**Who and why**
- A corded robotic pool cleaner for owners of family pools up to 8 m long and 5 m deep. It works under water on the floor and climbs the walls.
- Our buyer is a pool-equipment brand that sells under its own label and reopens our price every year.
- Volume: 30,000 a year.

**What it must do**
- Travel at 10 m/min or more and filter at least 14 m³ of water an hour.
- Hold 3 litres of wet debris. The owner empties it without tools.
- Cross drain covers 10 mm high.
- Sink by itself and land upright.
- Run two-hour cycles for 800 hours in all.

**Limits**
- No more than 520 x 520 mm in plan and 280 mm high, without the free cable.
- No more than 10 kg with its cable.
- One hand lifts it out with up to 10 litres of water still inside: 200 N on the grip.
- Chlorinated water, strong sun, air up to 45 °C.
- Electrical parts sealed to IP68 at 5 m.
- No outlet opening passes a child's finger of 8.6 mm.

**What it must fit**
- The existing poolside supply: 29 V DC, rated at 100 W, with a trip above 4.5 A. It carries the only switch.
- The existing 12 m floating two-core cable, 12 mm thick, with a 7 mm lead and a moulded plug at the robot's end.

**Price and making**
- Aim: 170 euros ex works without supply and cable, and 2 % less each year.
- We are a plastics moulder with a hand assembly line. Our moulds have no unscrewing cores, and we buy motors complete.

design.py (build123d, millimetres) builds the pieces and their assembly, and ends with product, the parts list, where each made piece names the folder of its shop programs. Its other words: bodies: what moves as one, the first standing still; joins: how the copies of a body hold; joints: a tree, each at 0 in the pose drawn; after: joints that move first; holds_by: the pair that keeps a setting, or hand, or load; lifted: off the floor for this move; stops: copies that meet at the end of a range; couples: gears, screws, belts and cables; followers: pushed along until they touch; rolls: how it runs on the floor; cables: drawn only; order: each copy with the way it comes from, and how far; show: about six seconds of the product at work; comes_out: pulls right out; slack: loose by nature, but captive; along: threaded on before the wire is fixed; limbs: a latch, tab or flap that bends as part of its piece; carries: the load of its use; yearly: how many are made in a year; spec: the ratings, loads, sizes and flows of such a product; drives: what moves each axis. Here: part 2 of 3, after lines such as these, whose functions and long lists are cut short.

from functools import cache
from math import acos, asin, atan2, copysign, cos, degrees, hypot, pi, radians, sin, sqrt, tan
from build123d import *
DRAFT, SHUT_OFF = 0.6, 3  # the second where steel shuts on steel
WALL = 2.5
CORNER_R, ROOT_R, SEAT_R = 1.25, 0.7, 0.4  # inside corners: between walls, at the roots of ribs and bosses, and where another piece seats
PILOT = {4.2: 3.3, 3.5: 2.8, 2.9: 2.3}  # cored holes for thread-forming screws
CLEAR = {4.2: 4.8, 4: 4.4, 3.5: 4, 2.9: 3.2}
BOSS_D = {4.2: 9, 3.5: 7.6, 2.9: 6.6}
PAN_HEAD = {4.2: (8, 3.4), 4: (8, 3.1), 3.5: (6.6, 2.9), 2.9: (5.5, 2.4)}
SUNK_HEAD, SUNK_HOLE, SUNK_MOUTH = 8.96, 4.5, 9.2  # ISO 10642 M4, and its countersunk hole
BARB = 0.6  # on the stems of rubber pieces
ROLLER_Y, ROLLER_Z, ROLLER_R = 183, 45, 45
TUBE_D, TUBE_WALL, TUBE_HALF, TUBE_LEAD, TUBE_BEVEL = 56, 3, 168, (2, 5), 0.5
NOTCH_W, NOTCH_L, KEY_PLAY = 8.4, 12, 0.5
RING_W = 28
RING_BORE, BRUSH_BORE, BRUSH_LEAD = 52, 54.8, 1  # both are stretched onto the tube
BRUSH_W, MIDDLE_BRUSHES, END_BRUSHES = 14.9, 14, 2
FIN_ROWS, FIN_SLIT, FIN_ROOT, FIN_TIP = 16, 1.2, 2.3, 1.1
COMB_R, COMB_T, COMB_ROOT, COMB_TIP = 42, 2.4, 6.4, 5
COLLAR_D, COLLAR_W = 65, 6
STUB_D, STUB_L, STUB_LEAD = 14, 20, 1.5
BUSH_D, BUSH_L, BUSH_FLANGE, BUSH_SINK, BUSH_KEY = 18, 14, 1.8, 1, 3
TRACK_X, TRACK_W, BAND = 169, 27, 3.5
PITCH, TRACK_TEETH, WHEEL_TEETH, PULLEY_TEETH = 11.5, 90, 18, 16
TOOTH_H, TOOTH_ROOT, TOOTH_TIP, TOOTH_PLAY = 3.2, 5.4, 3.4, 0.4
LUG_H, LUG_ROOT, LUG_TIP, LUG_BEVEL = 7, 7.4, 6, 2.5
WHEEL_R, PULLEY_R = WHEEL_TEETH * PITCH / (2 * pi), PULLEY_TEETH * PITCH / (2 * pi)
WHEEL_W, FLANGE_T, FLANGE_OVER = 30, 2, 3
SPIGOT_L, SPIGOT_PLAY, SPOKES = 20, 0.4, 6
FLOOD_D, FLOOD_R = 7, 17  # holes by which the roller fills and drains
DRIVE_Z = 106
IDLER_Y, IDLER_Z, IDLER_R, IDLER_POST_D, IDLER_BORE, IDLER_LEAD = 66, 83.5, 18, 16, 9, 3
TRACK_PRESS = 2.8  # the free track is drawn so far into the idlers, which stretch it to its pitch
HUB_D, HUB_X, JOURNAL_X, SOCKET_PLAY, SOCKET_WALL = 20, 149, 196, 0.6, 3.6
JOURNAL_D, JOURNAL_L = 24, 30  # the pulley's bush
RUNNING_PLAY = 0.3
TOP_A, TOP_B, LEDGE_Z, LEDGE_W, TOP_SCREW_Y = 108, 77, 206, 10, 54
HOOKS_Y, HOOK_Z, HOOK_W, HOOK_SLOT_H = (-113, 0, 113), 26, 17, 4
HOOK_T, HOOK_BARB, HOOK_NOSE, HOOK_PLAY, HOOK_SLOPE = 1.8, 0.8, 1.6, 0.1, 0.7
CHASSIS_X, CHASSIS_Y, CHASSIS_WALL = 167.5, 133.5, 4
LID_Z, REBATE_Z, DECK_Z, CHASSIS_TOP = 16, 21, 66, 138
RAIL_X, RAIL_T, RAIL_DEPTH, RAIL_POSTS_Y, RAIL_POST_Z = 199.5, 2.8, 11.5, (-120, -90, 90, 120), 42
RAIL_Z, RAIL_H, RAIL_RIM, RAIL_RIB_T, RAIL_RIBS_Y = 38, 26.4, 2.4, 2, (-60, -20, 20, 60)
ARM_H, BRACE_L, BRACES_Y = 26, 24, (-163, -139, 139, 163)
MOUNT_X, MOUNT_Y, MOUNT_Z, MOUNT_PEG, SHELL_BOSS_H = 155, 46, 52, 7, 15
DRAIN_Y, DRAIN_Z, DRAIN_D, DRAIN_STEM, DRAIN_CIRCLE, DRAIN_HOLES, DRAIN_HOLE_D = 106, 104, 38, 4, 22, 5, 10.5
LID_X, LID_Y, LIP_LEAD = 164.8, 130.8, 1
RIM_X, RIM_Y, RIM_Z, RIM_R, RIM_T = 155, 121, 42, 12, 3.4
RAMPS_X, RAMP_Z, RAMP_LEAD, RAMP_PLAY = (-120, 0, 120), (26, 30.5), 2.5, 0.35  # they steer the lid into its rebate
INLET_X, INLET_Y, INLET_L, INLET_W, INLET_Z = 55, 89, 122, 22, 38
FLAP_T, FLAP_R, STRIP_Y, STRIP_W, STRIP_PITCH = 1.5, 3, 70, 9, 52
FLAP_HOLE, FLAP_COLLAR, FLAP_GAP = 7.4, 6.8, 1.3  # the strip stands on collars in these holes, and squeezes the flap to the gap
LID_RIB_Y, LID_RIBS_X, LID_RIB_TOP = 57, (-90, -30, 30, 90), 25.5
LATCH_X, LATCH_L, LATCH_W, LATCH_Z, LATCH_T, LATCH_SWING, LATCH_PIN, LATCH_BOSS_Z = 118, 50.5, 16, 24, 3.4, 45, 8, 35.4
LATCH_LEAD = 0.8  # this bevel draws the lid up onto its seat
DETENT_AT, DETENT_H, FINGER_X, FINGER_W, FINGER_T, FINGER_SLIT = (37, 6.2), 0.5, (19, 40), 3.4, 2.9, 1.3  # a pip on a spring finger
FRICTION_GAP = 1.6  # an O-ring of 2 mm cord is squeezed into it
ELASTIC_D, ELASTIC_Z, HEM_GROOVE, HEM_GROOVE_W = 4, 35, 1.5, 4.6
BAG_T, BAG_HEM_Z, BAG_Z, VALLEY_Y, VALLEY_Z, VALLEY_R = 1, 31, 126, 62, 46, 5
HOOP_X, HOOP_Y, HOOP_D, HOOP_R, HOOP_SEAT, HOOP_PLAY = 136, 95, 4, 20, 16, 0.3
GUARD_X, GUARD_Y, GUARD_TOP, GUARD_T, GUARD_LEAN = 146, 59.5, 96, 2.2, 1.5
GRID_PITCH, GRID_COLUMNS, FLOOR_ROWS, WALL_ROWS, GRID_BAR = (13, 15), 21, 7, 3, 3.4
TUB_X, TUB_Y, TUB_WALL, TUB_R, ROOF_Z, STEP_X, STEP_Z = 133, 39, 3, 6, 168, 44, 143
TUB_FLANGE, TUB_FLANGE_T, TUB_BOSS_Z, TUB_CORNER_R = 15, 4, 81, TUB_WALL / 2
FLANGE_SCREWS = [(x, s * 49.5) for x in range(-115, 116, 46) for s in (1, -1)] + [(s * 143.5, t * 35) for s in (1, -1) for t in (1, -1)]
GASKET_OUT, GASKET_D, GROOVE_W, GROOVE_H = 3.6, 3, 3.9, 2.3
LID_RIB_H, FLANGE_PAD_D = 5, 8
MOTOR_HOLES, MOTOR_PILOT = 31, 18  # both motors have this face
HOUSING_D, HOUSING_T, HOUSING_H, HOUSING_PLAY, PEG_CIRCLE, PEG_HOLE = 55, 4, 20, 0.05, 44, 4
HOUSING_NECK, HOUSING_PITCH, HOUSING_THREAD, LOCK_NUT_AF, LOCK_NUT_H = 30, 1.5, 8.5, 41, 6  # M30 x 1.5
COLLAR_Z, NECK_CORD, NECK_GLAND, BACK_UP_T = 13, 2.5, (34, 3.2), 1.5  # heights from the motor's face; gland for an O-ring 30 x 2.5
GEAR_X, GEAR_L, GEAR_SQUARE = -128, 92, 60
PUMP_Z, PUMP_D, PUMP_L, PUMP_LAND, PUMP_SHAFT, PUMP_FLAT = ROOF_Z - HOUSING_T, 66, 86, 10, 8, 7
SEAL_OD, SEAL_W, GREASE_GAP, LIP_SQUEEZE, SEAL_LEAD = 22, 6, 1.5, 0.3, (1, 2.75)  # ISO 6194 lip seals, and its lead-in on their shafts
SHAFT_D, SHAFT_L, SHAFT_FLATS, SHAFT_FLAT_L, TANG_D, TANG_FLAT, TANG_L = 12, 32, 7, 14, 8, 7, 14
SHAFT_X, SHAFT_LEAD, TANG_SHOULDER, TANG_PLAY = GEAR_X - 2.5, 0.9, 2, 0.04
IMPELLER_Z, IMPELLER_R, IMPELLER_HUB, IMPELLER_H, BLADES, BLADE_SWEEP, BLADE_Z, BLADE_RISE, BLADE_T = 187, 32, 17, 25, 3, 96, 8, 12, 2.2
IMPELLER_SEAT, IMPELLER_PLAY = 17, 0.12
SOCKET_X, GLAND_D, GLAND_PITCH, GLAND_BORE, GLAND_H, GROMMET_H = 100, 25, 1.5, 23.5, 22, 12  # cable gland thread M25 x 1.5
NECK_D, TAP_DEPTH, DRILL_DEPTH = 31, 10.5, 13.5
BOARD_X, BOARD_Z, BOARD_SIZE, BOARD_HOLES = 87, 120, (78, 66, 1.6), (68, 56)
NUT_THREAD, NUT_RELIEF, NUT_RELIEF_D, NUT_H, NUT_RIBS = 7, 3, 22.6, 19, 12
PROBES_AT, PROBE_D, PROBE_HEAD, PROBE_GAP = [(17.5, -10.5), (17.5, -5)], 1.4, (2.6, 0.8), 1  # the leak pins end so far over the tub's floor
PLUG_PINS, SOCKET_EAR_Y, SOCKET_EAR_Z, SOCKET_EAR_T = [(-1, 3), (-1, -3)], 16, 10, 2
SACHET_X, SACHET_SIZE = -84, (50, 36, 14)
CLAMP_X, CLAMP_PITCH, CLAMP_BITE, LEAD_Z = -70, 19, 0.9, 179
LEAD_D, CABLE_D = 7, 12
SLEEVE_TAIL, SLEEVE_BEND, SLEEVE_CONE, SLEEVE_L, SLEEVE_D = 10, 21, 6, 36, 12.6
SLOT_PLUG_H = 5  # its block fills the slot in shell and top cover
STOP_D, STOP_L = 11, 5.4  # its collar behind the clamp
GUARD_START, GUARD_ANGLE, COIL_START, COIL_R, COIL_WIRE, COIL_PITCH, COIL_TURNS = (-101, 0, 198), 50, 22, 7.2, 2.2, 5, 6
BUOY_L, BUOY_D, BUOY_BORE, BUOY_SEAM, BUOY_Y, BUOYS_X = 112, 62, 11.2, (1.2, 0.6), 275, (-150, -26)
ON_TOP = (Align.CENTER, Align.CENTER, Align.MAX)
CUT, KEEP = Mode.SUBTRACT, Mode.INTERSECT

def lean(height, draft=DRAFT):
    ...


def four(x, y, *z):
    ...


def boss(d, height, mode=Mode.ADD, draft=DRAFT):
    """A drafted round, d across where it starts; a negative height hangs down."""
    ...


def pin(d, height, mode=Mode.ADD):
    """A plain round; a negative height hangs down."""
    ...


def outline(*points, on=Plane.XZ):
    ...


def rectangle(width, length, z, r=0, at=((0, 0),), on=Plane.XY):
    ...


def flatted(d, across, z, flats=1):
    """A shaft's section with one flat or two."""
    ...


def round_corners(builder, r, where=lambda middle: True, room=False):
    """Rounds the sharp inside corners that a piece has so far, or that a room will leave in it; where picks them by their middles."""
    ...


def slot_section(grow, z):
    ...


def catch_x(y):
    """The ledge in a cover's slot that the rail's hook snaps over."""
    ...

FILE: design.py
def make_side_rail():  # drawn with z outward from its inner face
    def plate(inset, z):
        with BuildSketch(Plane.XY.offset(z)) as sketch:
            with Locations((0, ROLLER_Z)):
                SlotCenterToCenter(2 * ROLLER_Y, ARM_H - 2 * inset)
            with Locations((0, RAIL_Z)):
                RectangleRounded(2 * CHASSIS_Y - 2 * inset, RAIL_H - 2 * inset, 4 - inset / 2)
        return sketch.sketch

    screws, stubs = [(y, RAIL_POST_Z) for y in RAIL_POSTS_Y], [(s * ROLLER_Y, ROLLER_Z) for s in (1, -1)]
    low, high, tie = RAIL_Z - RAIL_H / 2 + RAIL_RIM, ROLLER_Z - ARM_H / 2, ROLLER_Y + ARM_H / 2 - BRACES_Y[-1]
    with BuildSketch(Plane.XY.offset(RAIL_T)) as pockets:
        with Locations((0, ROLLER_Z)):
            SlotCenterToCenter(2 * ROLLER_Y, ARM_H - 2 * RAIL_RIM)
        with Locations((0, (low + high) / 2)):
            Rectangle(2 * (CHASSIS_Y - RAIL_RIM), high - low)
        with Locations(*stubs):
            Circle(STUB_D / 2, mode=CUT)
        with Locations(*stubs, *[(y, ROLLER_Z) for y in RAIL_RIBS_Y]):
            Rectangle(RAIL_RIB_T, ARM_H, mode=CUT)
        with Locations(*[(s * (BRACES_Y[-1] + tie / 2), ROLLER_Z) for s in (1, -1)]):
            Rectangle(tie, RAIL_RIB_T, mode=CUT)
        with Locations(*[Location((y, ROLLER_Z), turn) for y in BRACES_Y for turn in (45, -45)]):  # crossed ribs keep the arms from twisting
            Rectangle(BRACE_L * sqrt(2), RAIL_RIB_T, mode=CUT)
        fillet(pockets.vertices(), CORNER_R + 0.1)
    with BuildPart() as rail:
        loft([plate(0, 0), plate(lean(RAIL_DEPTH), RAIL_DEPTH)], ruled=True)
        extrude(pockets.sketch, RAIL_DEPTH - RAIL_T, taper=-DRAFT, mode=CUT)
        with Locations(*stubs):
            boss(STUB_D, -STUB_L)
        chamfer(rail.edges().group_by(Axis.Z)[0], STUB_LEAD)
        with Locations(*[(y, z, RAIL_DEPTH) for y, z in stubs]):
            boss(STUB_D - 5.2, RAIL_T - RAIL_DEPTH - STUB_L, CUT)
        round_corners(rail, CORNER_R)
        under = HOOK_Z - HOOK_T / 2
        with BuildPart(mode=CUT):  # gaps in the rim
            extrude(rectangle(HOOK_W + 3, 2 * (RAIL_RIM + CORNER_R) + 1, RAIL_T, 0, [(y, under) for y in HOOKS_Y]), RAIL_DEPTH, taper=-DRAFT)
            extrude(rectangle(HOOK_W + 3, 3, 0, 0, [(y, under + HOOK_SLOPE - 1.5) for y in HOOKS_Y]), RAIL_T)
        with BuildPart():
            for y in HOOKS_Y:  # snap hooks for the side cover
                catch = catch_x(y) + HOOK_PLAY - RAIL_X
                hook = [(under + HOOK_SLOPE, 0), (under, catch), (under - HOOK_BARB, catch), (under - HOOK_BARB, catch + 0.3), (under + 0.2, catch + HOOK_NOSE), (under + HOOK_T - 0.1, catch + HOOK_NOSE), (under + HOOK_T + HOOK_SLOPE + 0.2, 0)]
                with BuildPart():
                    extrude(outline(*hook, on=Plane.YZ.offset(y)), HOOK_W / 2, both=True)
                    extrude(rectangle(HOOK_W, 10, 0, 0, [(y, HOOK_Z)]), catch + HOOK_NOSE, taper=DRAFT, mode=KEEP)
        round_corners(rail, ROOT_R, lambda p: abs(p.Z - RAIL_T) < 0.01 and p.Y > low)  # the hooks' roots
        with BuildPart(mode=CUT):
            with Locations(*screws):
                pin(CLEAR[4.2], RAIL_T)
                pin(BOSS_D[4.2] + 0.6, 1)
    return rail.part


def make_drain_valve():
    wall = CHASSIS_WALL - 2 * lean(DRAIN_Z - DECK_Z)
    r = DRAIN_STEM / 2
    with BuildPart() as valve:
        revolve(outline((0, 1.8), (4, 1.8), (DRAIN_D / 2, 0.9), (DRAIN_D / 2, 0), (r, 0), (r, -wall), (r + BARB, -wall), (r - 0.8, -wall - 3), (0, -wall - 3)), Axis.Z)
    return valve.part


def make_guard():
    width, length, low = GRID_PITCH[0] - GRID_BAR, GRID_PITCH[1] - GRID_BAR, MOUNT_Z - GUARD_T
    foot, height = GUARD_Y - lean(GUARD_TOP - low, GUARD_LEAN), GUARD_TOP - low
    with BuildPart() as guard:
        with BuildSketch(Plane.XY.offset(low)):
            Rectangle(2 * GUARD_X, 2 * foot - 1)
            with Locations((MOUNT_X - 5, 0), (5 - MOUNT_X, 0)):
                RectangleRounded(24, 18, 4)
            with GridLocations(*GRID_PITCH, GRID_COLUMNS, FLOOR_ROWS):
                Rectangle(width, length, mode=CUT)
            with Locations((MOUNT_X, 0), (-MOUNT_X, 0)):
                Circle(CLEAR[4.2] / 2, mode=CUT)
        extrude(amount=GUARD_T)
        with BuildPart():
            for s in (1, -1):
                wall = Plane((0, s * foot, low + 0.1), (s, 0, 0), (0, -s * cos(radians(GUARD_LEAN)), sin(radians(GUARD_LEAN))))
                with BuildSketch(wall):
                    with Locations((0, height / 2)):
                        Rectangle(2 * GUARD_X, height)
                extrude(amount=GUARD_T)
            with BuildSketch(Plane.XZ.offset(-GUARD_Y - 1)):
                with Locations((0, low + height / 2 + 0.5)):
                    with GridLocations(GRID_PITCH[0], GRID_PITCH[1] - 1.5, GRID_COLUMNS, WALL_ROWS):
                        Rectangle(width, length - 1.5)
            extrude(amount=2 * (GUARD_Y + 1), mode=CUT)
    return guard.part


# Tracks
IDLER_PATH_R = IDLER_R + LUG_H + BAND / 2 - TRACK_PRESS
TRACK_WHEELS = [(0, DRIVE_Z, PULLEY_R), (IDLER_Y, IDLER_Z, -IDLER_PATH_R), (ROLLER_Y, ROLLER_Z, WHEEL_R), (-ROLLER_Y, ROLLER_Z, WHEEL_R), (-IDLER_Y, IDLER_Z, -IDLER_PATH_R)]


def on_wheel(wheel, angle, out=0):
    y, z, r = wheel
    return Vector(y + (r + out) * cos(angle), z + (r + out) * sin(angle))


@cache
def track_runs():
    """For each wheel: where the track comes on and leaves (angles of its back), and the lengths of that arc and of the straight after it."""
    pairs = list(zip(TRACK_WHEELS, TRACK_WHEELS[1:] + TRACK_WHEELS[:1]))
    leaves = [atan2(b[1] - a[1], b[0] - a[0]) + acos((a[2] - b[2]) / hypot(b[0] - a[0], b[1] - a[1])) for a, b in pairs]
    runs = []
    for k, (a, b) in enumerate(pairs):
        way = copysign(1, a[2])
        wrap = (leaves[k - 1] - leaves[k]) * way % (2 * pi)
        runs.append((leaves[k - 1], leaves[k - 1] - way * wrap, abs(a[2]) * wrap, (on_wheel(b, leaves[k]) - on_wheel(a, leaves[k])).length))
    return runs


def track_teeth():
    """Each tooth's place on the pitch line, the angle of the track's back there, and the wheel that it lies on."""
    runs = track_runs()
    length, teeth = sum(arc + straight for _, _, arc, straight in runs), []
    for n in range(TRACK_TEETH):
        s = (runs[0][2] / 2 + n * length / TRACK_TEETH) % length
        for k, (start, end, arc, straight) in enumerate(runs):
            if s <= arc:
                angle = start + (end - start) * s / arc
                teeth.append((on_wheel(TRACK_WHEELS[k], angle), degrees(angle), k))
                break
            if s <= arc + straight:
                teeth.append((on_wheel(TRACK_WHEELS[k], end) + Vector(sin(end), -cos(end)) * (s - arc), degrees(end), None))
                break
            s -= arc + straight
    return teeth


def track_loop(out):
    """The face inside the line that runs so far outside the pitch line."""
    with BuildSketch() as sketch:
        with BuildLine():
            for wheel, after, (start, end, _, _) in zip(TRACK_WHEELS, TRACK_WHEELS[1:] + TRACK_WHEELS[:1], track_runs()):
                ThreePointArc(*[on_wheel(wheel, a, out) for a in (start, (start + end) / 2, end)])
                Line(on_wheel(wheel, end, out), on_wheel(after, end, out))
        make_face()
    return sketch.sketch


def make_track():  # of 95 Shore A; it is moulded in the form in which it lies on its wheels, not as a round hoop
    places = [Location(at, angle) for at, angle, _ in track_teeth()]
    land, back = -BAND / 2, BAND / 2
    with BuildPart() as lug:
        extrude(outline((0, -LUG_ROOT / 2), (back + LUG_H, -LUG_TIP / 2), (back + LUG_H, LUG_TIP / 2), (0, LUG_ROOT / 2), on=Plane.XY), TRACK_W)
        chamfer(lug.edges().filter_by(Axis.Y).group_by(Axis.X)[-1], LUG_BEVEL)
    with BuildPart() as track:
        with BuildSketch():
            add(track_loop(back))
            add(track_loop(land), mode=CUT)
            with Locations(*places):
                Polygon((0, TOOTH_ROOT / 2 + 0.4), (land - TOOTH_H, TOOTH_TIP / 2), (land - TOOTH_H, -TOOTH_TIP / 2), (0, -TOOTH_ROOT / 2 - 0.4), align=None)
        extrude(amount=TRACK_W)
        with Locations(*places[::2]):
            add(lug.part)
    return track.part


def cut_teeth(pitch_r, count, z0, z1):
    """Grooves for the track's teeth; they widen toward z0 with the draft."""
    def groove(z):
        grow = TOOTH_PLAY + lean(z1 - z)
        floor = pitch_r - BAND / 2 - TOOTH_H - grow
        with BuildSketch(Plane.XY.offset(z)) as sketch:
            Polygon((floor, -TOOTH_TIP / 2 - grow), (pitch_r, -TOOTH_ROOT / 2 - 0.6 - grow), (pitch_r, TOOTH_ROOT / 2 + 0.6 + grow), (floor, TOOTH_TIP / 2 + grow), align=None)
            fillet(sketch.vertices().group_by(Axis.X)[0], ROOT_R + grow - TOOTH_PLAY)
        return sketch.sketch

    gap = loft([groove(z0), groove(z1)], ruled=True, mode=Mode.PRIVATE)
    with PolarLocations(0, count):
        add(gap, mode=CUT)


def make_wheel():  # z = 0 is the end of the roller tube; spigot and key slide into it, and the side rails keep them there
    tip, bore, face = WHEEL_R - BAND / 2, TUBE_D / 2 - TUBE_WALL, WHEEL_W - FLANGE_T + 0.4
    spigot, seat, hub, turn = bore - SPIGOT_PLAY / 2, BUSH_D / 2 + 0.1, WHEEL_W - BUSH_SINK, Rot(0, 0, 180 / WHEEL_TEETH)
    with BuildPart() as wheel:
        revolve(outline((0, 0), (tip - lean(face), 0), (tip, face), (tip + BAND + 1, face), (tip + BAND + 1, WHEEL_W), (0, WHEEL_W)), Axis.Z)
        revolve(outline((spigot - 2.6, 0), (spigot, 0), (spigot - lean(SPIGOT_L), 1 - SPIGOT_L), (spigot - 0.9, -SPIGOT_L), (spigot - 2.3, -SPIGOT_L)), Axis.Z)
        revolve(outline((seat + 2.8, WALL), (bore - 0.3, WALL), (bore, WHEEL_W), (0, WHEEL_W), (0, hub), (seat + 2.5, hub)), Axis.Z, mode=CUT)
        revolve(outline((0, WALL), (seat - lean(hub - WALL), WALL), (seat, hub - 0.5), (seat + 0.5, hub), (0, hub)), Axis.Z, mode=CUT)
        round_corners(wheel, ROOT_R, lambda p: p.Z < 1 and hypot(p.X, p.Y) > spigot - 1)
        round_corners(wheel, CORNER_R, lambda p: p.Z < WALL + 1)
        with BuildPart():
            for k in range(SPOKES):
                extrude(rectangle(bore - seat, 2.2, WALL, 0, [((bore + seat) / 2 + 1, 0)]).moved(turn * Rot(0, 0, 360 * k / SPOKES)), WHEEL_W - 6, taper=DRAFT)
        round_corners(wheel, ROOT_R, lambda p: p.Z < face - 1)
        cut_teeth(WHEEL_R, WHEEL_TEETH, 0, face)
        round_corners(wheel, SEAT_R)
        extrude(rectangle(TUBE_WALL + 1, NOTCH_W - KEY_PLAY, 0, 0, [(bore + 0.3, 0)]).moved(turn), NOTCH_W / 2 - NOTCH_L + 0.3, taper=DRAFT)
        with BuildPart(mode=CUT):
            extrude(rectangle(BUSH_KEY + RUNNING_PLAY, BUSH_D + 7, hub).moved(turn), -BUSH_KEY - 1.5, taper=DRAFT)
            with Locations(turn):
                with PolarLocations(FLOOD_R, SPOKES, 180 / SPOKES):
                    boss(FLOOD_D, WALL, draft=1)
    return wheel.part


def make_bush(shaft, d, length):  # its two keys lie in slots of its seat
    r, bore = d / 2, (shaft + RUNNING_PLAY) / 2
    with BuildPart() as bush:
        revolve(outline((bore, BUSH_FLANGE - 0.8), (bore + 0.8, BUSH_FLANGE), (r + 2.6, BUSH_FLANGE), (r + 2.6, 0), (r, 0), (r - lean(length), 1 - length),
                        (r - lean(length) - 0.5, -length), (bore - lean(length + 1), -length)), Axis.Z)
        extrude(rectangle(BUSH_KEY, 3.2, 0, 0, [(0, s * (r + 0.7)) for s in (1, -1)]), -BUSH_KEY - 1, taper=DRAFT)
    return bush.part


def make_wheel_bush():
    return make_bush(STUB_D, BUSH_D, BUSH_L)


def make_pulley_bush():
    return make_bush(HUB_D, JOURNAL_D, JOURNAL_L)


def make_collar():
    r, bore = COLLAR_D / 2, (TUBE_D + SPIGOT_PLAY) / 2
    with BuildPart() as collar:
        revolve(outline((bore, 0), (r, 0), (r - 0.1, 0.8 - COLLAR_W), (r - 0.8, -COLLAR_W), (bore + 0.7, -COLLAR_W), (bore + 0.1, 0.8 - COLLAR_W)), Axis.Z)
    return collar.part


def make_roller_tube():  # its ends are tapered to lead brushes and rings on, and bevelled inside to lead the wheels in
    r, bore = TUBE_D / 2, TUBE_D / 2 - TUBE_WALL
    with BuildPart() as tube:
        half = [(bore, TUBE_HALF - TUBE_BEVEL), (bore + TUBE_BEVEL, TUBE_HALF), (r - TUBE_LEAD[0], TUBE_HALF), (r, TUBE_HALF - TUBE_LEAD[1])]
        revolve(outline(*half, *[(x, -z) for x, z in half[::-1]]), Axis.Z)
        with BuildSketch(Plane.YZ):
            with Locations((0, TUBE_HALF), (0, -TUBE_HALF)):
                SlotOverall(2 * NOTCH_L, NOTCH_W, rotation=90)
        extrude(amount=TUBE_D, mode=CUT)
    return tube.part


def make_brush():
    half, base, bore = BRUSH_W / 2, TUBE_D / 2 + WALL, BRUSH_BORE / 2
    with BuildPart() as row:
        blade = outline((base - 1, -FIN_ROOT / 2), (ROLLER_R, -FIN_TIP / 2), (ROLLER_R, FIN_TIP / 2), (base - 1, FIN_ROOT / 2), on=Plane.XY)
        for length in (half - FIN_SLIT / 2, -half):
            extrude(blade, length, taper=DRAFT)
        between = Plane.YZ.rotated((0, 0, 180 / FIN_ROWS))
        loft([rectangle(COMB_ROOT, COMB_T, base - 0.7, on=between), rectangle(COMB_TIP, COMB_T - 0.8, COMB_R, on=between)], ruled=True)
    with BuildPart() as brush:
        end = [(base - lean(half), half), (bore + BRUSH_LEAD, half), (bore + lean(half), half - 2 * BRUSH_LEAD)]
        revolve(outline((base, 0), *end, (bore, 0), *[(x, -z) for x, z in end[::-1]]), Axis.Z)
        with PolarLocations(0, FIN_ROWS):
            add(row.part)
    return brush.part


def make_climbing_ring():
    with BuildPart() as ring:
        with BuildSketch():
            Circle(ROLLER_R)
            Circle(RING_BORE / 2, mode=CUT)
        extrude(amount=RING_W)
    return ring.part


def make_pulley():  # z = 0 is the track's inner edge
    tip, face, low = PULLEY_R - BAND / 2, WHEEL_W - WALL, HUB_X - TRACK_X
    ring, stop = tip - TOOTH_H - 2.8, low + SHAFT_FLAT_L
    hub = lambda z: HUB_D / 2 - copysign(lean(JOURNAL_X - TRACK_X - z), JOURNAL_X - TRACK_X - z)
    with BuildPart() as pulley:
        revolve(outline((ring, 0), (tip - lean(face), 0), (tip, face), (tip + FLANGE_OVER, face), (tip + FLANGE_OVER, WHEEL_W), (0, WHEEL_W), (0, face), (ring - lean(face), face)), Axis.Z)
        revolve(outline((0, face), (hub(face), face), (hub(low), low + 0.6), (hub(low) - 0.6, low), (0, low)), Axis.Z)
        beside = (SHAFT_FLATS + SOCKET_PLAY + HUB_D) / 2 + SOCKET_WALL  # the hub has flats too, for an even wall
        extrude(rectangle(HUB_D, HUB_D, stop, 0, [(0, beside), (0, -beside)]), -SHAFT_FLAT_L, taper=-DRAFT, mode=CUT)
        with Locations((0, 0, WHEEL_W)):
            boss(HUB_D - 5.6, stop + WALL - WHEEL_W, CUT)
        round_corners(pulley, CORNER_R, lambda p: hypot(p.X, p.Y) < ring)
        cut_teeth(PULLEY_R, PULLEY_TEETH, 0, face)
        extrude(flatted(SHAFT_D + SOCKET_PLAY, SHAFT_FLATS + SOCKET_PLAY, stop, 2), -SHAFT_FLAT_L, taper=-DRAFT, mode=CUT)
        round_corners(pulley, SEAT_R)
    return pulley.part


def make_idler():
    width, bore = RAIL_X - CHASSIS_X - 1, (IDLER_POST_D + RUNNING_PLAY) / 2
    slope = lean(width)
    with BuildPart() as idler:
        revolve(outline((bore, 0.8), (bore + 0.8, 0), (bore + 2.1, 0), (bore + 2.1 + slope, width - WALL), (IDLER_R - 2.3 - slope, width - WALL), (IDLER_R - 2.3, 0),
                        (IDLER_R - 1.4, 0), (IDLER_R, IDLER_LEAD), (IDLER_R - slope, width), (bore - slope, width)), Axis.Z)
    return idler.part


# Motor unit
TUB_TOP, STEP_TOP, FLANGE_TOP = ROOF_Z + TUB_WALL, STEP_Z + TUB_WALL, DECK_Z + TUB_FLANGE_T
FLOOR_Z = DECK_Z - GROOVE_H
GEAR_SEAT_X = GEAR_X - HOUSING_T
MOTOR_FACES = [Plane((GEAR_X, 0, DRIVE_Z), (0, -1, 0), (-1, 0, 0)), Plane.XY.offset(PUMP_Z)]  # of the gearmotor and the pump motor
MOTOR_SCREWS = four(MOTOR_HOLES / 2, MOTOR_HOLES / 2)
GLAND_Z = COLLAR_Z - BACK_UP_T - NECK_GLAND[1]
SEALS_Z = (HOUSING_H - 2 * SEAL_W - GREASE_GAP, HOUSING_H - SEAL_W)
BOARD_SCREWS = [(BOARD_X + x, y) for x, y in four(BOARD_HOLES[0] / 2, BOARD_HOLES[1] / 2)]
SOCKET_SCREWS = [(SOCKET_X, s * SOCKET_EAR_Y) for s in (1, -1)]
CLAMP_SCREWS = [(CLAMP_X, s * CLAMP_PITCH / 2) for s in (1, -1)]


@cache
def tub_form(grow):
    """The tub's room, grown all round by so much."""
    roof, step = ROOF_Z + grow, STEP_Z + grow
    with BuildSketch(Plane.XZ) as side:
        Polygon((-200, DECK_Z), (200, DECK_Z), (200, step), (STEP_X + grow + 1, step), (STEP_X + grow, roof), (-200, roof), align=None)
        fillet(side.vertices().group_by(Axis.X)[2], TUB_CORNER_R + TUB_WALL - grow)
        fillet(side.vertices().group_by(Axis.X)[1], TUB_CORNER_R + grow + 0.5)
    with BuildPart() as form:
        extrude(rectangle(2 * (TUB_X + grow), 2 * (TUB_Y + grow), DECK_Z, TUB_R + grow), roof + 1 - DECK_Z, taper=DRAFT)
        extrude(side.sketch, 60, both=True, mode=KEEP)
        fillet(form.faces().sort_by(Axis.Z)[-1].edges().sort_by(Axis.X)[0], TUB_CORNER_R + grow)
    return form.part


def plug_section(grow, z):
    with BuildSketch(Plane.XY.offset(z)) as sketch:
        RegularPolygon(11 + 2 * grow, 3)
        fillet(sketch.vertices(), 3 + grow)
    return sketch.sketch


def neck_opening(face):
    """The hole for a seal housing's neck, with the gland of its O-ring."""
    hole, gland = HOUSING_NECK / 2 + 0.1, NECK_GLAND[0] / 2
    with BuildPart() as opening:
        revolve(outline((0, HOUSING_T), (hole, HOUSING_T), (hole + 0.05, GLAND_Z), (gland, GLAND_Z), (gland, COLLAR_Z - 1.2), (gland + 0.5, COLLAR_Z), (0, COLLAR_Z)), Axis.Z)
        fillet(opening.edges().filter_by(GeomType.CIRCLE).filter_by_position(Axis.Z, GLAND_Z - 0.1, GLAND_Z + 0.1).sort_by(SortBy.RADIUS)[-1], SEAT_R)
    return opening.part.moved(face.location)


def tub_roof_openings():
    with BuildPart() as openings:
        add(neck_opening(MOTOR_FACES[1]))
        extrude(plug_section(0.2, STEP_Z).moved(Pos(SOCKET_X, 0)), TUB_WALL + 1)
    return openings.part

def tub_moulding():
    r, bore, top = NECK_D / 2, GLAND_BORE / 2 - 0.05, STEP_TOP + GLAND_H
    socket, socket_axis = Plane((SOCKET_X, 0, 0), (1, 0, 0), (0, -1, 0)), Axis((SOCKET_X, 0, 0), (0, 0, 1))
    with BuildPart() as tub:
        add(tub_form(TUB_WALL))
        extrude(rectangle(2 * (TUB_X + TUB_FLANGE), 2 * (TUB_Y + TUB_FLANGE), DECK_Z, 8), TUB_FLANGE_T, taper=1)
        extrude(rectangle(24, 13, DECK_Z, 6, [*four(MOUNT_X - 5.5, MOUNT_Y), (MOUNT_X - 5.5, 0), (5.5 - MOUNT_X, 0)]), TUB_FLANGE_T, taper=1)
        with Locations(*[face.offset(COLLAR_Z) for face in MOTOR_FACES]):  # collars that the lock nuts bear on
            boss(LOCK_NUT_AF, HOUSING_T + 2 - COLLAR_Z, draft=-1)
        revolve(outline((bore - lean(GLAND_H), STEP_TOP), (r + lean(GLAND_H), STEP_TOP), (r, top), (bore, top), on=socket), socket_axis)
        round_corners(tub, TUB_CORNER_R, lambda p: hypot(p.X - SOCKET_X, p.Y) > bore)
        with BuildPart():
            with Locations(*[(x, y, FLANGE_TOP) for x, y in FLANGE_SCREWS]):
                boss(BOSS_D[3.5], TUB_BOSS_Z - FLANGE_TOP)
            for x, y in FLANGE_SCREWS[:-4]:  # ribs up the long walls
                roof, s = STEP_Z if x > STEP_X else ROOF_Z, copysign(1, y)
                loft([rectangle(2.8, 7, FLANGE_TOP, 0, [(x, s * (TUB_Y + 5))]), rectangle(1.2, 2.4, roof - 4, 0, [(x, s * (TUB_Y + 2.4))])], ruled=True)
            with Locations(*[(x, y, TUB_TOP) for x, y in CLAMP_SCREWS]):
                boss(BOSS_D[3.5], LEAD_Z - TUB_TOP)
            extrude(rectangle(2.4, CLAMP_PITCH - 6, TUB_TOP, 0, [(CLAMP_X, 0)]), LEAD_Z - LEAD_D / 2 + CLAMP_BITE - TUB_TOP, taper=1)
        add(tub_form(0), mode=CUT)
        with BuildPart():
            for s in (1, -1):  # ribs that key the gearhead's flange
                inner = GEAR_SQUARE / 2 + 0.1 + lean(DRIVE_Z + GEAR_SQUARE / 2 - DECK_Z - 8)
                extrude(rectangle(1.6, TUB_Y + 0.2 - inner, DECK_Z + 8, 0, [(GEAR_X + 4, s * (TUB_Y + 0.2 + inner) / 2)]), ROOF_Z - DECK_Z - 7.8, taper=-DRAFT)
            revolve(outline((11, STEP_Z), (13.2, STEP_Z), (13, STEP_Z - 8), (11.5, STEP_Z - 8), (11.1, STEP_Z - 7), on=socket), socket_axis)
            with Locations(*[(x, y, STEP_Z) for x, y in SOCKET_SCREWS]):
                boss(BOSS_D[2.9] + 0.4, -SOCKET_EAR_Z)
            with Locations(*[(x, y, STEP_Z) for x, y in BOARD_SCREWS]):
                boss(BOSS_D[2.9] + 0.4, BOARD_Z - STEP_Z)
        round_corners(tub, ROOT_R, lambda p: hypot(p.X - SOCKET_X, p.Y) > 11.2)
        with BuildPart():
            for s in (1, -1):  # seat of the drive's housing
                seat = [(-TUB_X - 1, DECK_Z + 8), (GEAR_SEAT_X, DECK_Z + 8), (GEAR_SEAT_X, DRIVE_Z + HOUSING_D / 2), (GEAR_SEAT_X + lean(ROOF_Z - DRIVE_Z), ROOF_Z + 0.2), (-TUB_X - 1, ROOF_Z + 0.2)]
                extrude(outline(*seat, on=Plane.XZ.offset(s * (HOUSING_NECK / 2 + 5))), 4, both=True)
            with Locations((PEG_CIRCLE / 2, 0, ROOF_Z), (-PEG_CIRCLE / 2, 0, ROOF_Z)):  # pegs that key the pump's housing
                boss(PEG_HOLE - 0.2, 1 - HOUSING_T, draft=2)
        with BuildPart(mode=CUT):
            with Locations(*[(x, y, STEP_Z - SOCKET_EAR_Z) for x, y in SOCKET_SCREWS]):
                boss(PILOT[2.9], SOCKET_EAR_Z)
            with Locations(*[(x, y, BOARD_Z) for x, y in BOARD_SCREWS]):
                boss(PILOT[2.9], 21)
            with Locations(*[(x, y, LEAD_Z) for x, y in CLAMP_SCREWS]):
                boss(PILOT[3.5], TUB_TOP - LEAD_Z)
            with Locations(*[(x, y, DECK_Z) for x, y in FLANGE_SCREWS]):
                boss(PILOT[3.5], TUB_BOSS_Z - DECK_Z - 2)
            with Locations(*four(MOUNT_X, MOUNT_Y, DECK_Z)):
                pin(CLEAR[4.2], TUB_FLANGE_T)
            with BuildSketch(Plane.XY.offset(DECK_Z)):  # a hole and a slot for the chassis' pegs
                with Locations((-MOUNT_X, 0)):
                    Circle(MOUNT_PEG / 2 + 0.1)
                with Locations((MOUNT_X, 0)):
                    SlotCenterToCenter(1.2, MOUNT_PEG + 0.2)
            extrude(amount=TUB_FLANGE_T, taper=DRAFT)
            add([tub_roof_openings(), neck_opening(MOTOR_FACES[0])])
    return tub.part


def make_tub():
    with BuildPart() as tub:
        add(tub_moulding())
        with BuildPart(mode=CUT):
            with Locations((SOCKET_X, 0, STEP_TOP + GLAND_H)):
                pin(GLAND_BORE, -DRILL_DEPTH)
                pin(GLAND_D, -TAP_DEPTH)
    return tub.part


def gasket_line(grow, z):
    out = GASKET_OUT + grow
    return rectangle(2 * (TUB_X + out), 2 * (TUB_Y + out), z, TUB_R + out)


def make_tub_lid():  # z = 0 is the sealing face; the gasket lies between two lands, on a plate of full thickness
    floor, under = -GROOVE_H, -GROOVE_H - TUB_FLANGE_T
    with BuildPart() as lid:
        extrude(rectangle(2 * (TUB_X + TUB_FLANGE), 2 * (TUB_Y + TUB_FLANGE), floor, 8), -TUB_FLANGE_T, taper=1)
        with BuildPart():
            extrude(gasket_line(GROOVE_W / 2 + 2, floor), GROOVE_H)
            with Locations(*[(x, y, floor) for x, y in FLANGE_SCREWS]):
                pin(FLANGE_PAD_D, GROOVE_H)
            extrude(gasket_line(GROOVE_W / 2, floor), GROOVE_H, mode=CUT)
        with BuildPart():
            extrude(gasket_line(-GROOVE_W / 2, floor), GROOVE_H)
            extrude(rectangle(2 * TUB_X - 0.4, 2 * TUB_Y - 0.4, 0, TUB_R - 0.2), 2.5, taper=6)
            extrude(rectangle(2 * TUB_X - 3, 2 * TUB_Y - 3, floor, TUB_R - 1.5), GROOVE_H + 2.5, taper=-1, mode=CUT)
        extrude(rectangle(2.4, 2 * TUB_Y + 8, under, 0, [(x, 0) for x, y in FLANGE_SCREWS[:-4:2]]), -LID_RIB_H, taper=1)
        with BuildPart():  # fence round the desiccant
            extrude(rectangle(SACHET_SIZE[0] + 5, SACHET_SIZE[1] + 5, floor, 6, [(SACHET_X, 0)]), 8, taper=1)
            extrude(rectangle(SACHET_SIZE[0] + 0.6, SACHET_SIZE[1] + 0.6, floor, 4, [(SACHET_X, 0)]), 8, taper=-1, mode=CUT)
        with Locations(*FLANGE_SCREWS):
            pin(CLEAR[3.5], under, CUT)
    return lid.part


def make_gasket():
    path = gasket_line(0, 0).wire()
    with BuildPart() as gasket:
        with BuildSketch(Plane(path @ 0, z_dir=path % 0)):
            Circle(GASKET_D / 2)
        sweep(path=path)
    return gasket.part


def make_seal_housing():  # z = 0 lies on the motor's face; it hangs the motor in the wall, holds two seals, and leads the heat out to the water
    r, neck, bore, pilot, top = HOUSING_D / 2, HOUSING_NECK / 2, SEAL_OD / 2, (MOTOR_PILOT + HOUSING_PLAY) / 2, HOUSING_H
    with BuildPart() as housing:
        revolve(outline((pilot + 0.5, 0), (r - 0.3, 0), (r, 0.3), (r, HOUSING_T), (neck, HOUSING_T), (neck, top - 1), (neck - 1, top),
                        (bore + 0.4, top), (bore, top - 1.2), (bore, SEALS_Z[0]), (pilot, SEALS_Z[0]), (pilot, 0.5)), Axis.Z)
        with Locations(*[(x, y, HOUSING_T) for x, y in MOTOR_SCREWS]):
            CounterSinkHole(SUNK_HOLE / 2, SUNK_MOUTH / 2, HOUSING_T + 1, 90)
        with PolarLocations(PEG_CIRCLE / 2, 4):
            pin(PEG_HOLE, HOUSING_T, CUT)
    return housing.part


def make_drive_shaft():  # z = 0 is the shoulder against the gearhead; the tang and the cone go first through the seals, and the flats never meet their lips
    r, t = SHAFT_D / 2, (TANG_D - TANG_PLAY) / 2
    with BuildPart() as shaft:
        revolve(outline((0, -TANG_L), (t - 0.5, -TANG_L), (t, 0.5 - TANG_L), (t, 0), (r - SEAL_LEAD[0], 0), (r, SEAL_LEAD[1]), (r, SHAFT_L - SHAFT_LEAD), (r - SHAFT_LEAD, SHAFT_L), (0, SHAFT_L)), Axis.Z)
        extrude(rectangle(SHAFT_D, r, SHAFT_L, 0, [(0, s * (SHAFT_FLATS + r) / 2) for s in (1, -1)]), -SHAFT_FLAT_L, mode=CUT)
        extrude(rectangle(TANG_D, 2, -TANG_L, 0, [(0, TANG_FLAT - TANG_PLAY - TANG_D / 2 + 1)]), TANG_L - TANG_SHOULDER, mode=CUT)
    return shaft.part


def blade_section(share, r0, r1, z0=None, z1=None):
    z = BLADE_Z + BLADE_RISE * share
    z0, z1 = z - BLADE_T / 2 if z0 is None else z0, z + BLADE_T / 2 if z1 is None else z1
    return outline((r0, z0), (r1, z0), (r1, z1), (r0, z1), on=Plane.XZ.rotated((0, 0, -BLADE_SWEEP * share)))


def under_blade(reach=80, beyond=0.04):
    """All that lies below the middle of a blade; its tall end leans."""
    shares = [-beyond + (1 + 2 * beyond) * k / 8 for k in range(9)]
    sections = [blade_section(t, IMPELLER_HUB / 2 - 2, reach, 0, BLADE_Z + BLADE_RISE * t).wire() for t in shares]
    end = radians(-BLADE_SWEEP * shares[-1])
    top_edge = Axis((0, 0, BLADE_Z + BLADE_RISE * shares[-1]), (cos(end), sin(end), 0))
    return Solid.make_loft([*sections[:-1], sections[-1].rotate(top_edge, -SHUT_OFF)])


def make_impeller():
    r, seat, waist = IMPELLER_HUB / 2, IMPELLER_SEAT, BLADE_Z - 2
    with BuildPart() as root:  # under a blade the hub has its draft the other way
        with Locations((0, 0, waist)):
            boss(IMPELLER_HUB + 0.1, IMPELLER_H - waist, draft=-1)
        add(under_blade(), mode=KEEP)
    with BuildPart() as blade:
        loft([blade_section(k / 8, r - 1.5, IMPELLER_R - trim) for k, trim in enumerate((7, 2.6, 0.7, 0.1, 0, 0, 0, 0, 0))])
    with BuildPart() as impeller:
        revolve(outline((0, 0), (r - 0.6, 0), (r, waist), (r - lean(IMPELLER_H, 0.8), IMPELLER_H - 1.5), (r - 1, IMPELLER_H), (0, IMPELLER_H)), Axis.Z)
        with PolarLocations(0, BLADES):
            add([blade.part, root.part])
        extrude(flatted(PUMP_SHAFT + IMPELLER_PLAY, PUMP_FLAT + IMPELLER_PLAY, seat), -seat, taper=-DRAFT, mode=CUT)
        with Locations((0, 0, IMPELLER_H)):
            boss(10, -5, CUT, 1)
            pin(CLEAR[4], -IMPELLER_H, CUT)
    return impeller.part


def nut_moulding():  # z = 0 is the face that presses the grommet
    r, head, bore = GLAND_D / 2 + 0.2, NUT_THREAD + NUT_RELIEF, 9.2
    with BuildPart() as nut:
        revolve(outline((6.5, 0), (r, 0), (r + lean(head), head), (r + 0.4, head), (r + 0.3, NUT_H), (bore + lean(NUT_H), NUT_H), (bore, WALL), (6.5, WALL)), Axis.Z)
        with Locations((0, 0, head)):
            with PolarLocations(r + 0.8, NUT_RIBS):
                boss(2.4, NUT_H - head - 0.5, draft=1)
    return nut.part


def make_gland_nut():
    r, relief, head = GLAND_D / 2, NUT_RELIEF_D / 2, NUT_THREAD + NUT_RELIEF
    with BuildPart() as nut:
        add(nut_moulding())
        revolve(outline((r - 1, 0), (r, 1), (r, NUT_THREAD), (relief, NUT_THREAD), (relief, head), (r + 3, head), (r + 3, 0)), Axis.Z, mode=CUT)
    return nut.part


def make_grommet():
    with BuildPart() as grommet:
        revolve(outline((5.9, 0), (GLAND_BORE / 2 - 0.7, 0), (GLAND_BORE / 2 - 0.1, 1), (GLAND_BORE / 2 - 0.1, GROMMET_H + 0.5), (GLAND_BORE / 2 - 1, GROMMET_H + 1.5), (5.9, GROMMET_H + 1.5)), Axis.Z)
    return grommet.part


def make_cable_clamp():
    with BuildPart() as clamp:
        with BuildSketch():
            SlotCenterToCenter(CLAMP_PITCH, 9, rotation=90)
        extrude(amount=WALL)
        with BuildSketch(Plane.YZ):
            with Locations((0, -0.4)):
                Circle(LEAD_D / 2 + 2.2)
            split(bisect_by=Plane.XZ, keep=Keep.BOTTOM)
        extrude(amount=3.5, both=True)
        with Locations((0, 0, -0.4)):
            Cylinder(LEAD_D / 2, 12, rotation=(0, 90, 0), mode=CUT)
        with Locations((0, CLAMP_PITCH / 2), (0, -CLAMP_PITCH / 2)):
            pin(CLEAR[3.5], WALL, CUT)
    return clamp.part


def make_board():
    with BuildPart() as board:
        extrude(rectangle(*BOARD_SIZE[:2], 0, 2), BOARD_SIZE[2])
        with Locations(*four(BOARD_HOLES[0] / 2, BOARD_HOLES[1] / 2)):
            pin(CLEAR[2.9], BOARD_SIZE[2], CUT)
        with Locations(*PROBES_AT):
            pin(PROBE_D + 0.1, BOARD_SIZE[2], CUT)
    return board.part


PROBE_L = BOARD_Z - FLOOR_Z - PROBE_GAP


def make_leak_pin():  # z = 0 is under its head
    with BuildPart() as probe:
        pin(*PROBE_HEAD)
        pin(PROBE_D, -PROBE_L)
    return probe.part


# Lid and filter
INLETS = [(INLET_X, -INLET_Y), (-INLET_X, INLET_Y)]
STRIP_HOLES = [(k * STRIP_PITCH, 0) for k in (-1, 0, 1)]
STRIP_PLACES = [Rot(0, 0, turn) * Pos(-INLET_X, STRIP_Y, INLET_Z) for turn in (0, 180)]
RECESS_Z = LATCH_Z + LATCH_T
HEM_R = RIM_R - HEM_GROOVE - lean(ELASTIC_Z - LID_Z)


def latch_recess(grow, z, side):
    """The wedge that a latch swings in."""
    r, swing = LATCH_W / 2 + 0.6 + grow, radians(LATCH_SWING)
    reach = LID_X - LATCH_X + 6
    corner = (-r * sin(swing), r * cos(swing))
    with BuildSketch(Plane((side * LATCH_X, 0, z), (side, 0, 0), (0, 0, 1))) as sketch:
        with BuildLine():
            ThreePointArc(corner, (-r, 0), (0, -r))
            Polyline((0, -r), (reach, -r), (reach, corner[1] + (reach - corner[0]) * tan(swing)), corner)
        make_face()
    return sketch.sketch


def latch_room(side):
    """The recess, with a dimple in its ceiling for the latch's pip, shut and open."""
    with BuildPart() as room:
        loft([latch_recess(lean(RECESS_Z - z, SHUT_OFF), z, side) for z in (LID_Z, RECESS_Z)], ruled=True)
        fillet(room.edges().group_by(Axis.Z)[-1], ROOT_R)
        with Locations(*[Pos(side * LATCH_X, 0, RECESS_Z) * Rot(0, 0, 90 - 90 * side + swing) * Pos(DETENT_AT) for swing in (0, LATCH_SWING)]):
            boss(3.1, DETENT_H + 0.2, draft=50)
    return room.part


def hem_line(grow, z):
    """The floor of the groove for the bag's elastic, which runs all round the rim; grown by so much."""
    r = HEM_R + grow
    return rectangle(2 * (RIM_X - RIM_R + r), 2 * (RIM_Y - RIM_R + r), z, r)


def lid_openings():
    with BuildPart() as openings:
        extrude(rectangle(INLET_L, INLET_W, LID_Z, 2, INLETS), INLET_Z - LID_Z, taper=DRAFT)
        with Locations((LATCH_X, 0, RECESS_Z), (-LATCH_X, 0, RECESS_Z)):
            boss(LATCH_PIN + RUNNING_PLAY + 0.1, LATCH_BOSS_Z - RECESS_Z)
    return openings.part


def make_lid():
    floor = LID_Z + WALL
    reach_x, reach_y = (half + lean(DECK_Z - REBATE_Z) - CHASSIS_WALL - RAMP_PLAY for half in (CHASSIS_X, CHASSIS_Y))
    off_seat = lambda p: abs(p.Z - REBATE_Z) > 0.01
    with BuildPart() as lid:
        extrude(rectangle(2 * LID_X, 2 * LID_Y, LID_Z, 4.4), REBATE_Z - LID_Z, taper=1)
        extrude(rectangle(2 * LID_X - 4.4, 2 * LID_Y - 4.4, floor, 2.4), 4, taper=-1, mode=CUT)
        with BuildPart():  # rim for the bag's hem
            extrude(rectangle(2 * RIM_X, 2 * RIM_Y, floor, RIM_R), RIM_Z - floor, taper=DRAFT)
            extrude(rectangle(2 * (RIM_X - RIM_T), 2 * (RIM_Y - RIM_T), floor, RIM_R - RIM_T), RIM_Z - floor, taper=-DRAFT, mode=CUT)
        extrude(rectangle(INLET_L + 4.2, INLET_W + 4.2, floor, 4, INLETS), INLET_Z - floor, taper=DRAFT)
        for side in (1, -1):
            with BuildPart():
                loft([latch_recess(WALL, LID_Z + 1, side), latch_recess(WALL - 0.2, RECESS_Z + WALL, side)], ruled=True)
                mouth = [(reach_x + 0.1, LID_Z), (reach_x - 0.05, RECESS_Z + 0.6), (reach_x - RAMP_LEAD, RECESS_Z + WALL)]  # it all but meets the chassis, and is bevelled to lead in
                extrude(outline(*mouth, *[(-x, z) for x, z in mouth[::-1]]), LID_Y, both=True, mode=KEEP)
        round_corners(lid, CORNER_R, off_seat)
        with BuildPart():  # ramps, ribs and bosses
            for x in RAMPS_X:
                for s in (1, -1):
                    steps = ((1.9, floor, 0), (1.7, RAMP_Z[0], 0.1), (1.6, RAMP_Z[1], RAMP_LEAD))
                    loft([rectangle(t, reach_y - lead - RIM_Y + 1, z, 0, [(x, s * (reach_y - lead + RIM_Y - 1) / 2)]) for t, z, lead in steps], ruled=True)
            extrude(rectangle(2 * RIM_X - 2, 1.6, floor, 0, [(0, LID_RIB_Y), (0, -LID_RIB_Y)]), LID_RIB_TOP - floor, taper=1)
            extrude(rectangle(1.6, 2 * LID_RIB_Y, floor, 0, [(x, 0) for x in LID_RIBS_X]), LID_RIB_TOP - floor, taper=1)
            for place in STRIP_PLACES:
                extrude(rectangle(2 * STRIP_PITCH, 1.8, floor - INLET_Z).moved(place), INLET_Z - floor, taper=DRAFT)
                with Locations(place):
                    with Locations(*STRIP_HOLES):
                        boss(BOSS_D[3.5] - 0.4, floor - INLET_Z, draft=-DRAFT)
            with Locations(*four(HOOP_X + HOOP_PLAY, HOOP_Y, floor)):
                boss(HOOP_D + 5.6, HOOP_SEAT)
            with Locations((LATCH_X, 0, RECESS_Z + 1), (-LATCH_X, 0, RECESS_Z + 1)):
                boss(LATCH_PIN + 5.6, LATCH_BOSS_Z - RECESS_Z - 1)
        round_corners(lid, ROOT_R, off_seat)
        with BuildPart(mode=CUT) as groove:
            extrude(hem_line(5, ELASTIC_Z), HEM_GROOVE_W / 2, both=True)
            extrude(hem_line(0, ELASTIC_Z), HEM_GROOVE_W / 2, both=True, mode=CUT)
            fillet([edge for face in groove.faces().filter_by(Plane.XY) for edge in face.inner_wires()[0].edges()], CORNER_R)
        with BuildPart(mode=CUT):
            for place in STRIP_PLACES:
                with Locations(place):
                    with Locations(*STRIP_HOLES):
                        boss(PILOT[3.5], floor - INLET_Z)
            with Locations(*four(HOOP_X + HOOP_PLAY, HOOP_Y, floor)):
                pin(HOOP_D + HOOP_PLAY, HOOP_SEAT)
                with Locations((0, 0, HOOP_SEAT)):
                    boss(HOOP_D + 1.4, -1.4, draft=25)
            add([latch_room(1), latch_room(-1)])
            add(lid_openings())
    return lid.part


def make_latch():  # z = 0 is its underside
    top, (root, tip), edge = LATCH_BOSS_Z + FRICTION_GAP - LATCH_Z, FINGER_X, LATCH_W / 2 - FINGER_W
    with BuildPart() as latch:
        with BuildSketch():
            Circle(LATCH_W / 2)
            Polygon((0, -LATCH_W / 2), (LATCH_L - 3, -LATCH_W / 2), (LATCH_L - 0.4, -4), (LATCH_L - 0.4, 4), (LATCH_L - 3, LATCH_W / 2), (0, LATCH_W / 2), align=None)
        extrude(amount=LATCH_T, taper=1)
        chamfer(latch.edges().group_by(Axis.Z)[0], LATCH_LEAD)
        slit = [(root, edge), (tip, edge), (tip, LATCH_W), (tip + FINGER_SLIT, LATCH_W), (tip + FINGER_SLIT, edge - FINGER_SLIT), (root, edge - FINGER_SLIT)]
        extrude(outline(*slit, on=Plane.XY), LATCH_T, taper=-1, mode=CUT)
        extrude(rectangle(tip - root + 1, FINGER_W + 1, FINGER_T, 0, [((root + tip + 1) / 2, edge + FINGER_W / 2)]), LATCH_T, mode=CUT)
        with Locations((*DETENT_AT, LATCH_T)):
            pin(2.8, FINGER_T - LATCH_T)
            boss(2.8, DETENT_H, draft=50)
        extrude(rectangle(LATCH_L - 7, 3.6, 0, 1.5, [(LATCH_L / 2 - 7, 0)]), LID_Z + 0.4 - LATCH_Z, taper=4)
        with Locations((0, 0, LATCH_T)):
            boss(LATCH_PIN + 0.1, top - LATCH_T)
        with Locations((0, 0, top)):
            boss(PILOT[3.5], -11, CUT)
    return latch.part


FLAP_L, FLAP_W = INLET_L + 10, INLET_Y + INLET_W / 2 + 5 - STRIP_Y + STRIP_W / 2 + 1


def make_inlet_flap():  # y = 0 is the line of its screws
    with BuildPart() as flap:
        extrude(rectangle(FLAP_L, FLAP_W, 0, FLAP_R, [(0, FLAP_W / 2 - STRIP_W / 2 - 1)]), FLAP_T)
        with Locations(*STRIP_HOLES):
            pin(FLAP_HOLE, FLAP_T, CUT)
    return flap.part


def make_flap_strip():
    with BuildPart() as strip:
        extrude(rectangle(FLAP_L - 4, STRIP_W, 0, 3), WALL, taper=1)
        with Locations(*STRIP_HOLES):
            boss(FLAP_COLLAR, -FLAP_GAP, draft=2)
            Cylinder(CLEAR[3.5] / 2, 2 * WALL, mode=CUT)
    return strip.part


ELASTIC_OUT = ELASTIC_D / 2 - 0.2
BAG_OUT = ELASTIC_OUT + ELASTIC_D / 2 - 0.3  # the cloth's inside, from the groove's floor


def bag_side(drop):
    """All that lies under the bag's top: two lobes, with the motor unit's guard between them."""
    y, top, low = VALLEY_Y + drop, BAG_Z - drop, VALLEY_Z - drop
    with BuildSketch(Plane.YZ) as sketch:
        half = [(y, low), (y, top), (CHASSIS_Y, top), (CHASSIS_Y, BAG_HEM_Z)]
        Polygon(*half[::-1], *[(-a, z) for a, z in half], align=None)
        fillet([v for v in sketch.vertices() if abs(v.X) < RIM_Y and v.Y < top - 1], VALLEY_R + drop)
        fillet([v for v in sketch.vertices() if abs(v.X) < RIM_Y and v.Y > top - 1], VALLEY_R + BAG_T - drop)
    return sketch.sketch


def make_bag_wall():  # the panels' seam allowances and the fold of the hem aren't drawn
    with BuildPart() as wall:
        extrude(hem_line(BAG_OUT + BAG_T, BAG_HEM_Z), BAG_Z - BAG_HEM_Z)
        extrude(hem_line(BAG_OUT, BAG_HEM_Z), BAG_Z - BAG_HEM_Z, mode=CUT)
        extrude(bag_side(0), CHASSIS_X, dir=(1, 0, 0), mode=KEEP)
    return wall.part


def make_bag_top():
    with BuildPart() as top:
        extrude(bag_side(0), CHASSIS_X, both=True)
        extrude(bag_side(BAG_T), CHASSIS_X, both=True, mode=CUT)
        extrude(hem_line(BAG_OUT, BAG_HEM_Z), BAG_Z, mode=KEEP)
    return top.part


HOOP_H = BAG_Z - BAG_T - HOOP_D / 2 - LID_Z - WALL


def make_bag_support():
    with BuildPart() as hoop:
        with BuildLine(Plane.XZ) as path:
            FilletPolyline((-HOOP_X, 0), (-HOOP_X, HOOP_H), (HOOP_X, HOOP_H), (HOOP_X, 0), radius=HOOP_R)
        with BuildSketch():
            with Locations((-HOOP_X, 0)):
                Circle(HOOP_D / 2)
        sweep(path=path.line)
    return hoop.part


# Cable fittings
GUARD_WAY = Vector(-cos(radians(GUARD_ANGLE)), 0, sin(radians(GUARD_ANGLE)))
GUARD_PLANE = Plane(GUARD_START, (0, 1, 0), GUARD_WAY)
SLEEVE_START = Vector(CLAMP_X + SLEEVE_TAIL, 0, LEAD_Z - 0.2)


def make_bend_guard():
    with BuildPart() as coil:
        with BuildLine() as path:
            Helix(COIL_PITCH, COIL_PITCH * COIL_TURNS, COIL_R)
        with BuildSketch(Plane(path.line @ 0, z_dir=path.line % 0)):
            Circle(COIL_WIRE / 2)
        sweep(path=path.line, is_frenet=True)
    return coil.part


def make_cable_float():
    with BuildPart() as buoy:
        with BuildSketch(Plane.XZ):
            Ellipse(BUOY_D / 2, BUOY_L / 2 + 3)
            with Locations((BUOY_BORE / 2 + BUOY_D / 2, 0)):
                Rectangle(BUOY_D, BUOY_L, mode=KEEP)
        revolve(axis=Axis.Z)
        with BuildSketch(Plane.YZ):  # seam
            Ellipse(BUOY_D, BUOY_L)
            Ellipse(BUOY_D / 2 - BUOY_SEAM[1], BUOY_L / 2 + 3 - BUOY_SEAM[1], mode=CUT)
        extrude(amount=BUOY_SEAM[0] / 2, both=True, mode=CUT)
    return buoy.part


# Bought pieces
def make_screw(d, length, pointed=True):
    head, height = PAN_HEAD[d]
    tip = [(0.4, -length), (d / 2, 0.8 * d - length)] if pointed else [(d / 2 - 0.45, -length), (d / 2, 0.5 - length)]
    with BuildPart() as screw:
        revolve(outline((0, -length), *tip, (d / 2, 0), (head / 2, 0), (head / 2, 0.5 * height), (0.33 * head, height), (0, height)), Axis.Z)
        for turn in (0, 90):
            extrude(outline((-0.55 * d, height), (0, 0.2 * height), (0.55 * d, height), on=Plane.XZ.rotated((0, 0, turn))), 0.45, both=True, mode=CUT)
    return screw.part


def make_washer(bore, d, t):
    with BuildPart() as washer:
        pin(d, t)
        pin(bore, t, CUT)
    return washer.part


def make_sunk_screw(length):  # M4; z = 0 is the top of its head
    with BuildPart() as screw:
        revolve(outline((0, -length), (1.6, -length), (2, 0.4 - length), (2, 2 - SUNK_HEAD / 2), (SUNK_HEAD / 2, 0), (0, 0)), Axis.Z)
        with BuildSketch():
            RegularPolygon(1.25, 6, major_radius=False)
        extrude(amount=-1.8, mode=CUT)
    return screw.part


def make_lock_nut():
    flat, bore = LOCK_NUT_AF / 2, HOUSING_NECK / 2
    with BuildPart() as nut:
        with BuildSketch():
            RegularPolygon(flat, 6, major_radius=False)
        extrude(amount=LOCK_NUT_H)
        revolve(outline((bore, 0), (flat + 4, 0), (flat + 4, LOCK_NUT_H - 2.3), (flat - 0.2, LOCK_NUT_H), (bore, LOCK_NUT_H)), Axis.Z, mode=KEEP)
    return nut.part


def make_o_ring(bore, cord):
    with BuildPart() as ring:
        Torus((bore + cord) / 2, cord / 2)
    return ring.part


def make_hem_elastic():
    path = hem_line(ELASTIC_OUT, 0).wire()
    with BuildPart() as loop:
        with BuildSketch(Plane(path @ 0, z_dir=path % 0)):
            Circle(ELASTIC_D / 2)
        sweep(path=path)
    return loop.part


def make_lip_seal(shaft):  # z = 0 is the dry side
    r, out = shaft / 2 - LIP_SQUEEZE, (SEAL_OD + LIP_SQUEEZE) / 2
    with BuildPart() as seal:
        revolve(outline((out - 0.35, 0), (out, 0.7), (out, SEAL_W - 0.7), (out - 0.35, SEAL_W), (out - 1.3, SEAL_W), (out - 1.4, 2), (r + 2.1, 2),
                        (r + 2.4, SEAL_W - 0.4), (r + 1.6, SEAL_W - 0.4), (r, SEAL_W - 2), (r + 1.4, 1.9), (r, 0.7), (r, 0.3), (r + 1.5, 0)), Axis.Z)
    return seal.part


def make_gearmotor():  # z = 0 is the face of its flange
    with BuildPart() as motor:
        extrude(rectangle(GEAR_SQUARE, GEAR_SQUARE, 0, 5), -8)
        revolve(outline((0, -8), (27, -8), (27, -30), (28, -30), (28, -74), (27.5, -74), (27.5, 6 - GEAR_L), (10, 3 - GEAR_L), (10, -GEAR_L), (0, -GEAR_L)), Axis.Z)
        pin(MOTOR_PILOT, 2)
        with Locations((0, 0, 2)):
            pin(14.1, -TANG_L - 4, CUT)
        with Locations(*MOTOR_SCREWS):
            pin(4, -8, CUT)
    return motor.part


def make_gearmotor_output():
    face = GEAR_X - SHAFT_X
    with BuildPart() as output:
        with Locations((0, 0, face)):
            pin(14, -TANG_L - 4)
            pin(TANG_D, -2.2, CUT)
        extrude(flatted(TANG_D, TANG_FLAT, face), -TANG_L - 0.5, mode=CUT)
    return output.part


def make_pump_motor():  # z = 0 is its mounting face
    r = PUMP_D / 2
    with BuildPart() as motor:
        revolve(outline((0, 2), (MOTOR_PILOT / 2, 2), (MOTOR_PILOT / 2, 0), (r - 2, 0), (r, -2), (r, -PUMP_L), (r - 3, -PUMP_L - 3), (11, -PUMP_L - 4), (10, -PUMP_L - 10), (0, -PUMP_L - 10)), Axis.Z)
        with Locations((0, 0, -PUMP_L - 5)):  # brush holders
            with PolarLocations(27, 2, 35):
                Box(26, 11, 9)
        with Locations((0, 0, 2)):
            pin(PUMP_LAND + 0.06, -PUMP_L, CUT)
        with Locations(*MOTOR_SCREWS):
            pin(4, -8, CUT)
    return motor.part


PUMP_SHAFT_L = IMPELLER_Z + IMPELLER_SEAT - PUMP_Z


def make_pump_shaft():  # its flatted end is thinner than the seals' lips, and a cone leads them onto the land
    land, end, low = PUMP_LAND / 2, PUMP_SHAFT / 2, 2.2 - PUMP_L
    with BuildPart() as shaft:
        revolve(outline((0, low), (land, low), (land, HOUSING_H - 0.5), (end, HOUSING_H - 0.5 + SEAL_LEAD[1]), (end, PUMP_SHAFT_L - 0.5), (end - 0.5, PUMP_SHAFT_L), (0, PUMP_SHAFT_L)), Axis.Z)
        extrude(rectangle(PUMP_SHAFT, 2, PUMP_SHAFT_L, 0, [(0, PUMP_FLAT - end + 1)]), -IMPELLER_SEAT - 0.5, mode=CUT)
        with Locations((0, 0, PUMP_SHAFT_L)):
            pin(4, -10, CUT)
    return shaft.part


def make_cable_plug():  # z = 0 is the underside of its flange
    with BuildPart() as plug:
        revolve(outline((0, 0), (10.5, 0), (10.5, 2), (6, 2), (6, GROMMET_H + 7), (LEAD_D / 2 + 0.8, GROMMET_H + 10), (0, GROMMET_H + 10)), Axis.Z)
        extrude(plug_section(0, 0), -TUB_WALL - 4)
        with Locations(*[(x, y, -TUB_WALL - 4) for x, y in PLUG_PINS]):
            pin(2.5, -7)
    return plug.part


def make_cable_socket():
    with BuildPart() as socket:
        pin(21.8, -14)
        extrude(rectangle(8, 2 * SOCKET_EAR_Y + 8, -SOCKET_EAR_Z, 3), -SOCKET_EAR_T)
        with Locations((0, SOCKET_EAR_Y, -SOCKET_EAR_Z), (0, -SOCKET_EAR_Y, -SOCKET_EAR_Z)):
            pin(CLEAR[2.9], -SOCKET_EAR_T, CUT)
        extrude(plug_section(0.1, 0), -4.2, mode=CUT)
        with Locations(*PLUG_PINS):
            pin(2.5, -12, CUT)
    return socket.part


def make_cable_sleeve():  # it lies in the clamp, its block shuts the slot, and the bend guard grips its thick end
    knee = GUARD_PLANE.origin - GUARD_WAY * ((GUARD_START[2] - SLEEVE_START.Z) / GUARD_WAY.Z)
    with BuildPart() as sleeve:
        with BuildLine() as path:
            FilletPolyline(SLEEVE_START, knee, GUARD_START, radius=SLEEVE_BEND)
        with BuildSketch(Plane(SLEEVE_START, z_dir=(-1, 0, 0))):
            Circle(LEAD_D / 2)
        sweep(path=path.line)
        with Locations(Plane(SLEEVE_START, z_dir=(-1, 0, 0))):
            pin(STOP_D, STOP_L)
        with Locations(GUARD_PLANE):
            Cone(LEAD_D / 2 + 0.5, SLEEVE_D / 2, SLEEVE_CONE, align=ON_TOP)
            pin(SLEEVE_D, SLEEVE_L)
        extrude(slot_section(0.3, LEDGE_Z - WALL), SLOT_PLUG_H, taper=1)
    return sleeve.part


def make_supply_plug():
    with BuildPart() as plug:
        revolve(outline((0, 0), (7, 0), (10, 18), (10, 32), (13, 32), (13, 48), (8, 48), (8, 54), (0, 54)), Axis.Z)
    return plug.part


def make_desiccant():
    with BuildPart() as sachet:
        extrude(rectangle(*SACHET_SIZE[:2], 0, 6), SACHET_SIZE[2])
        fillet(sachet.edges().group_by(Axis.Z)[-1], 3)
    return sachet.part
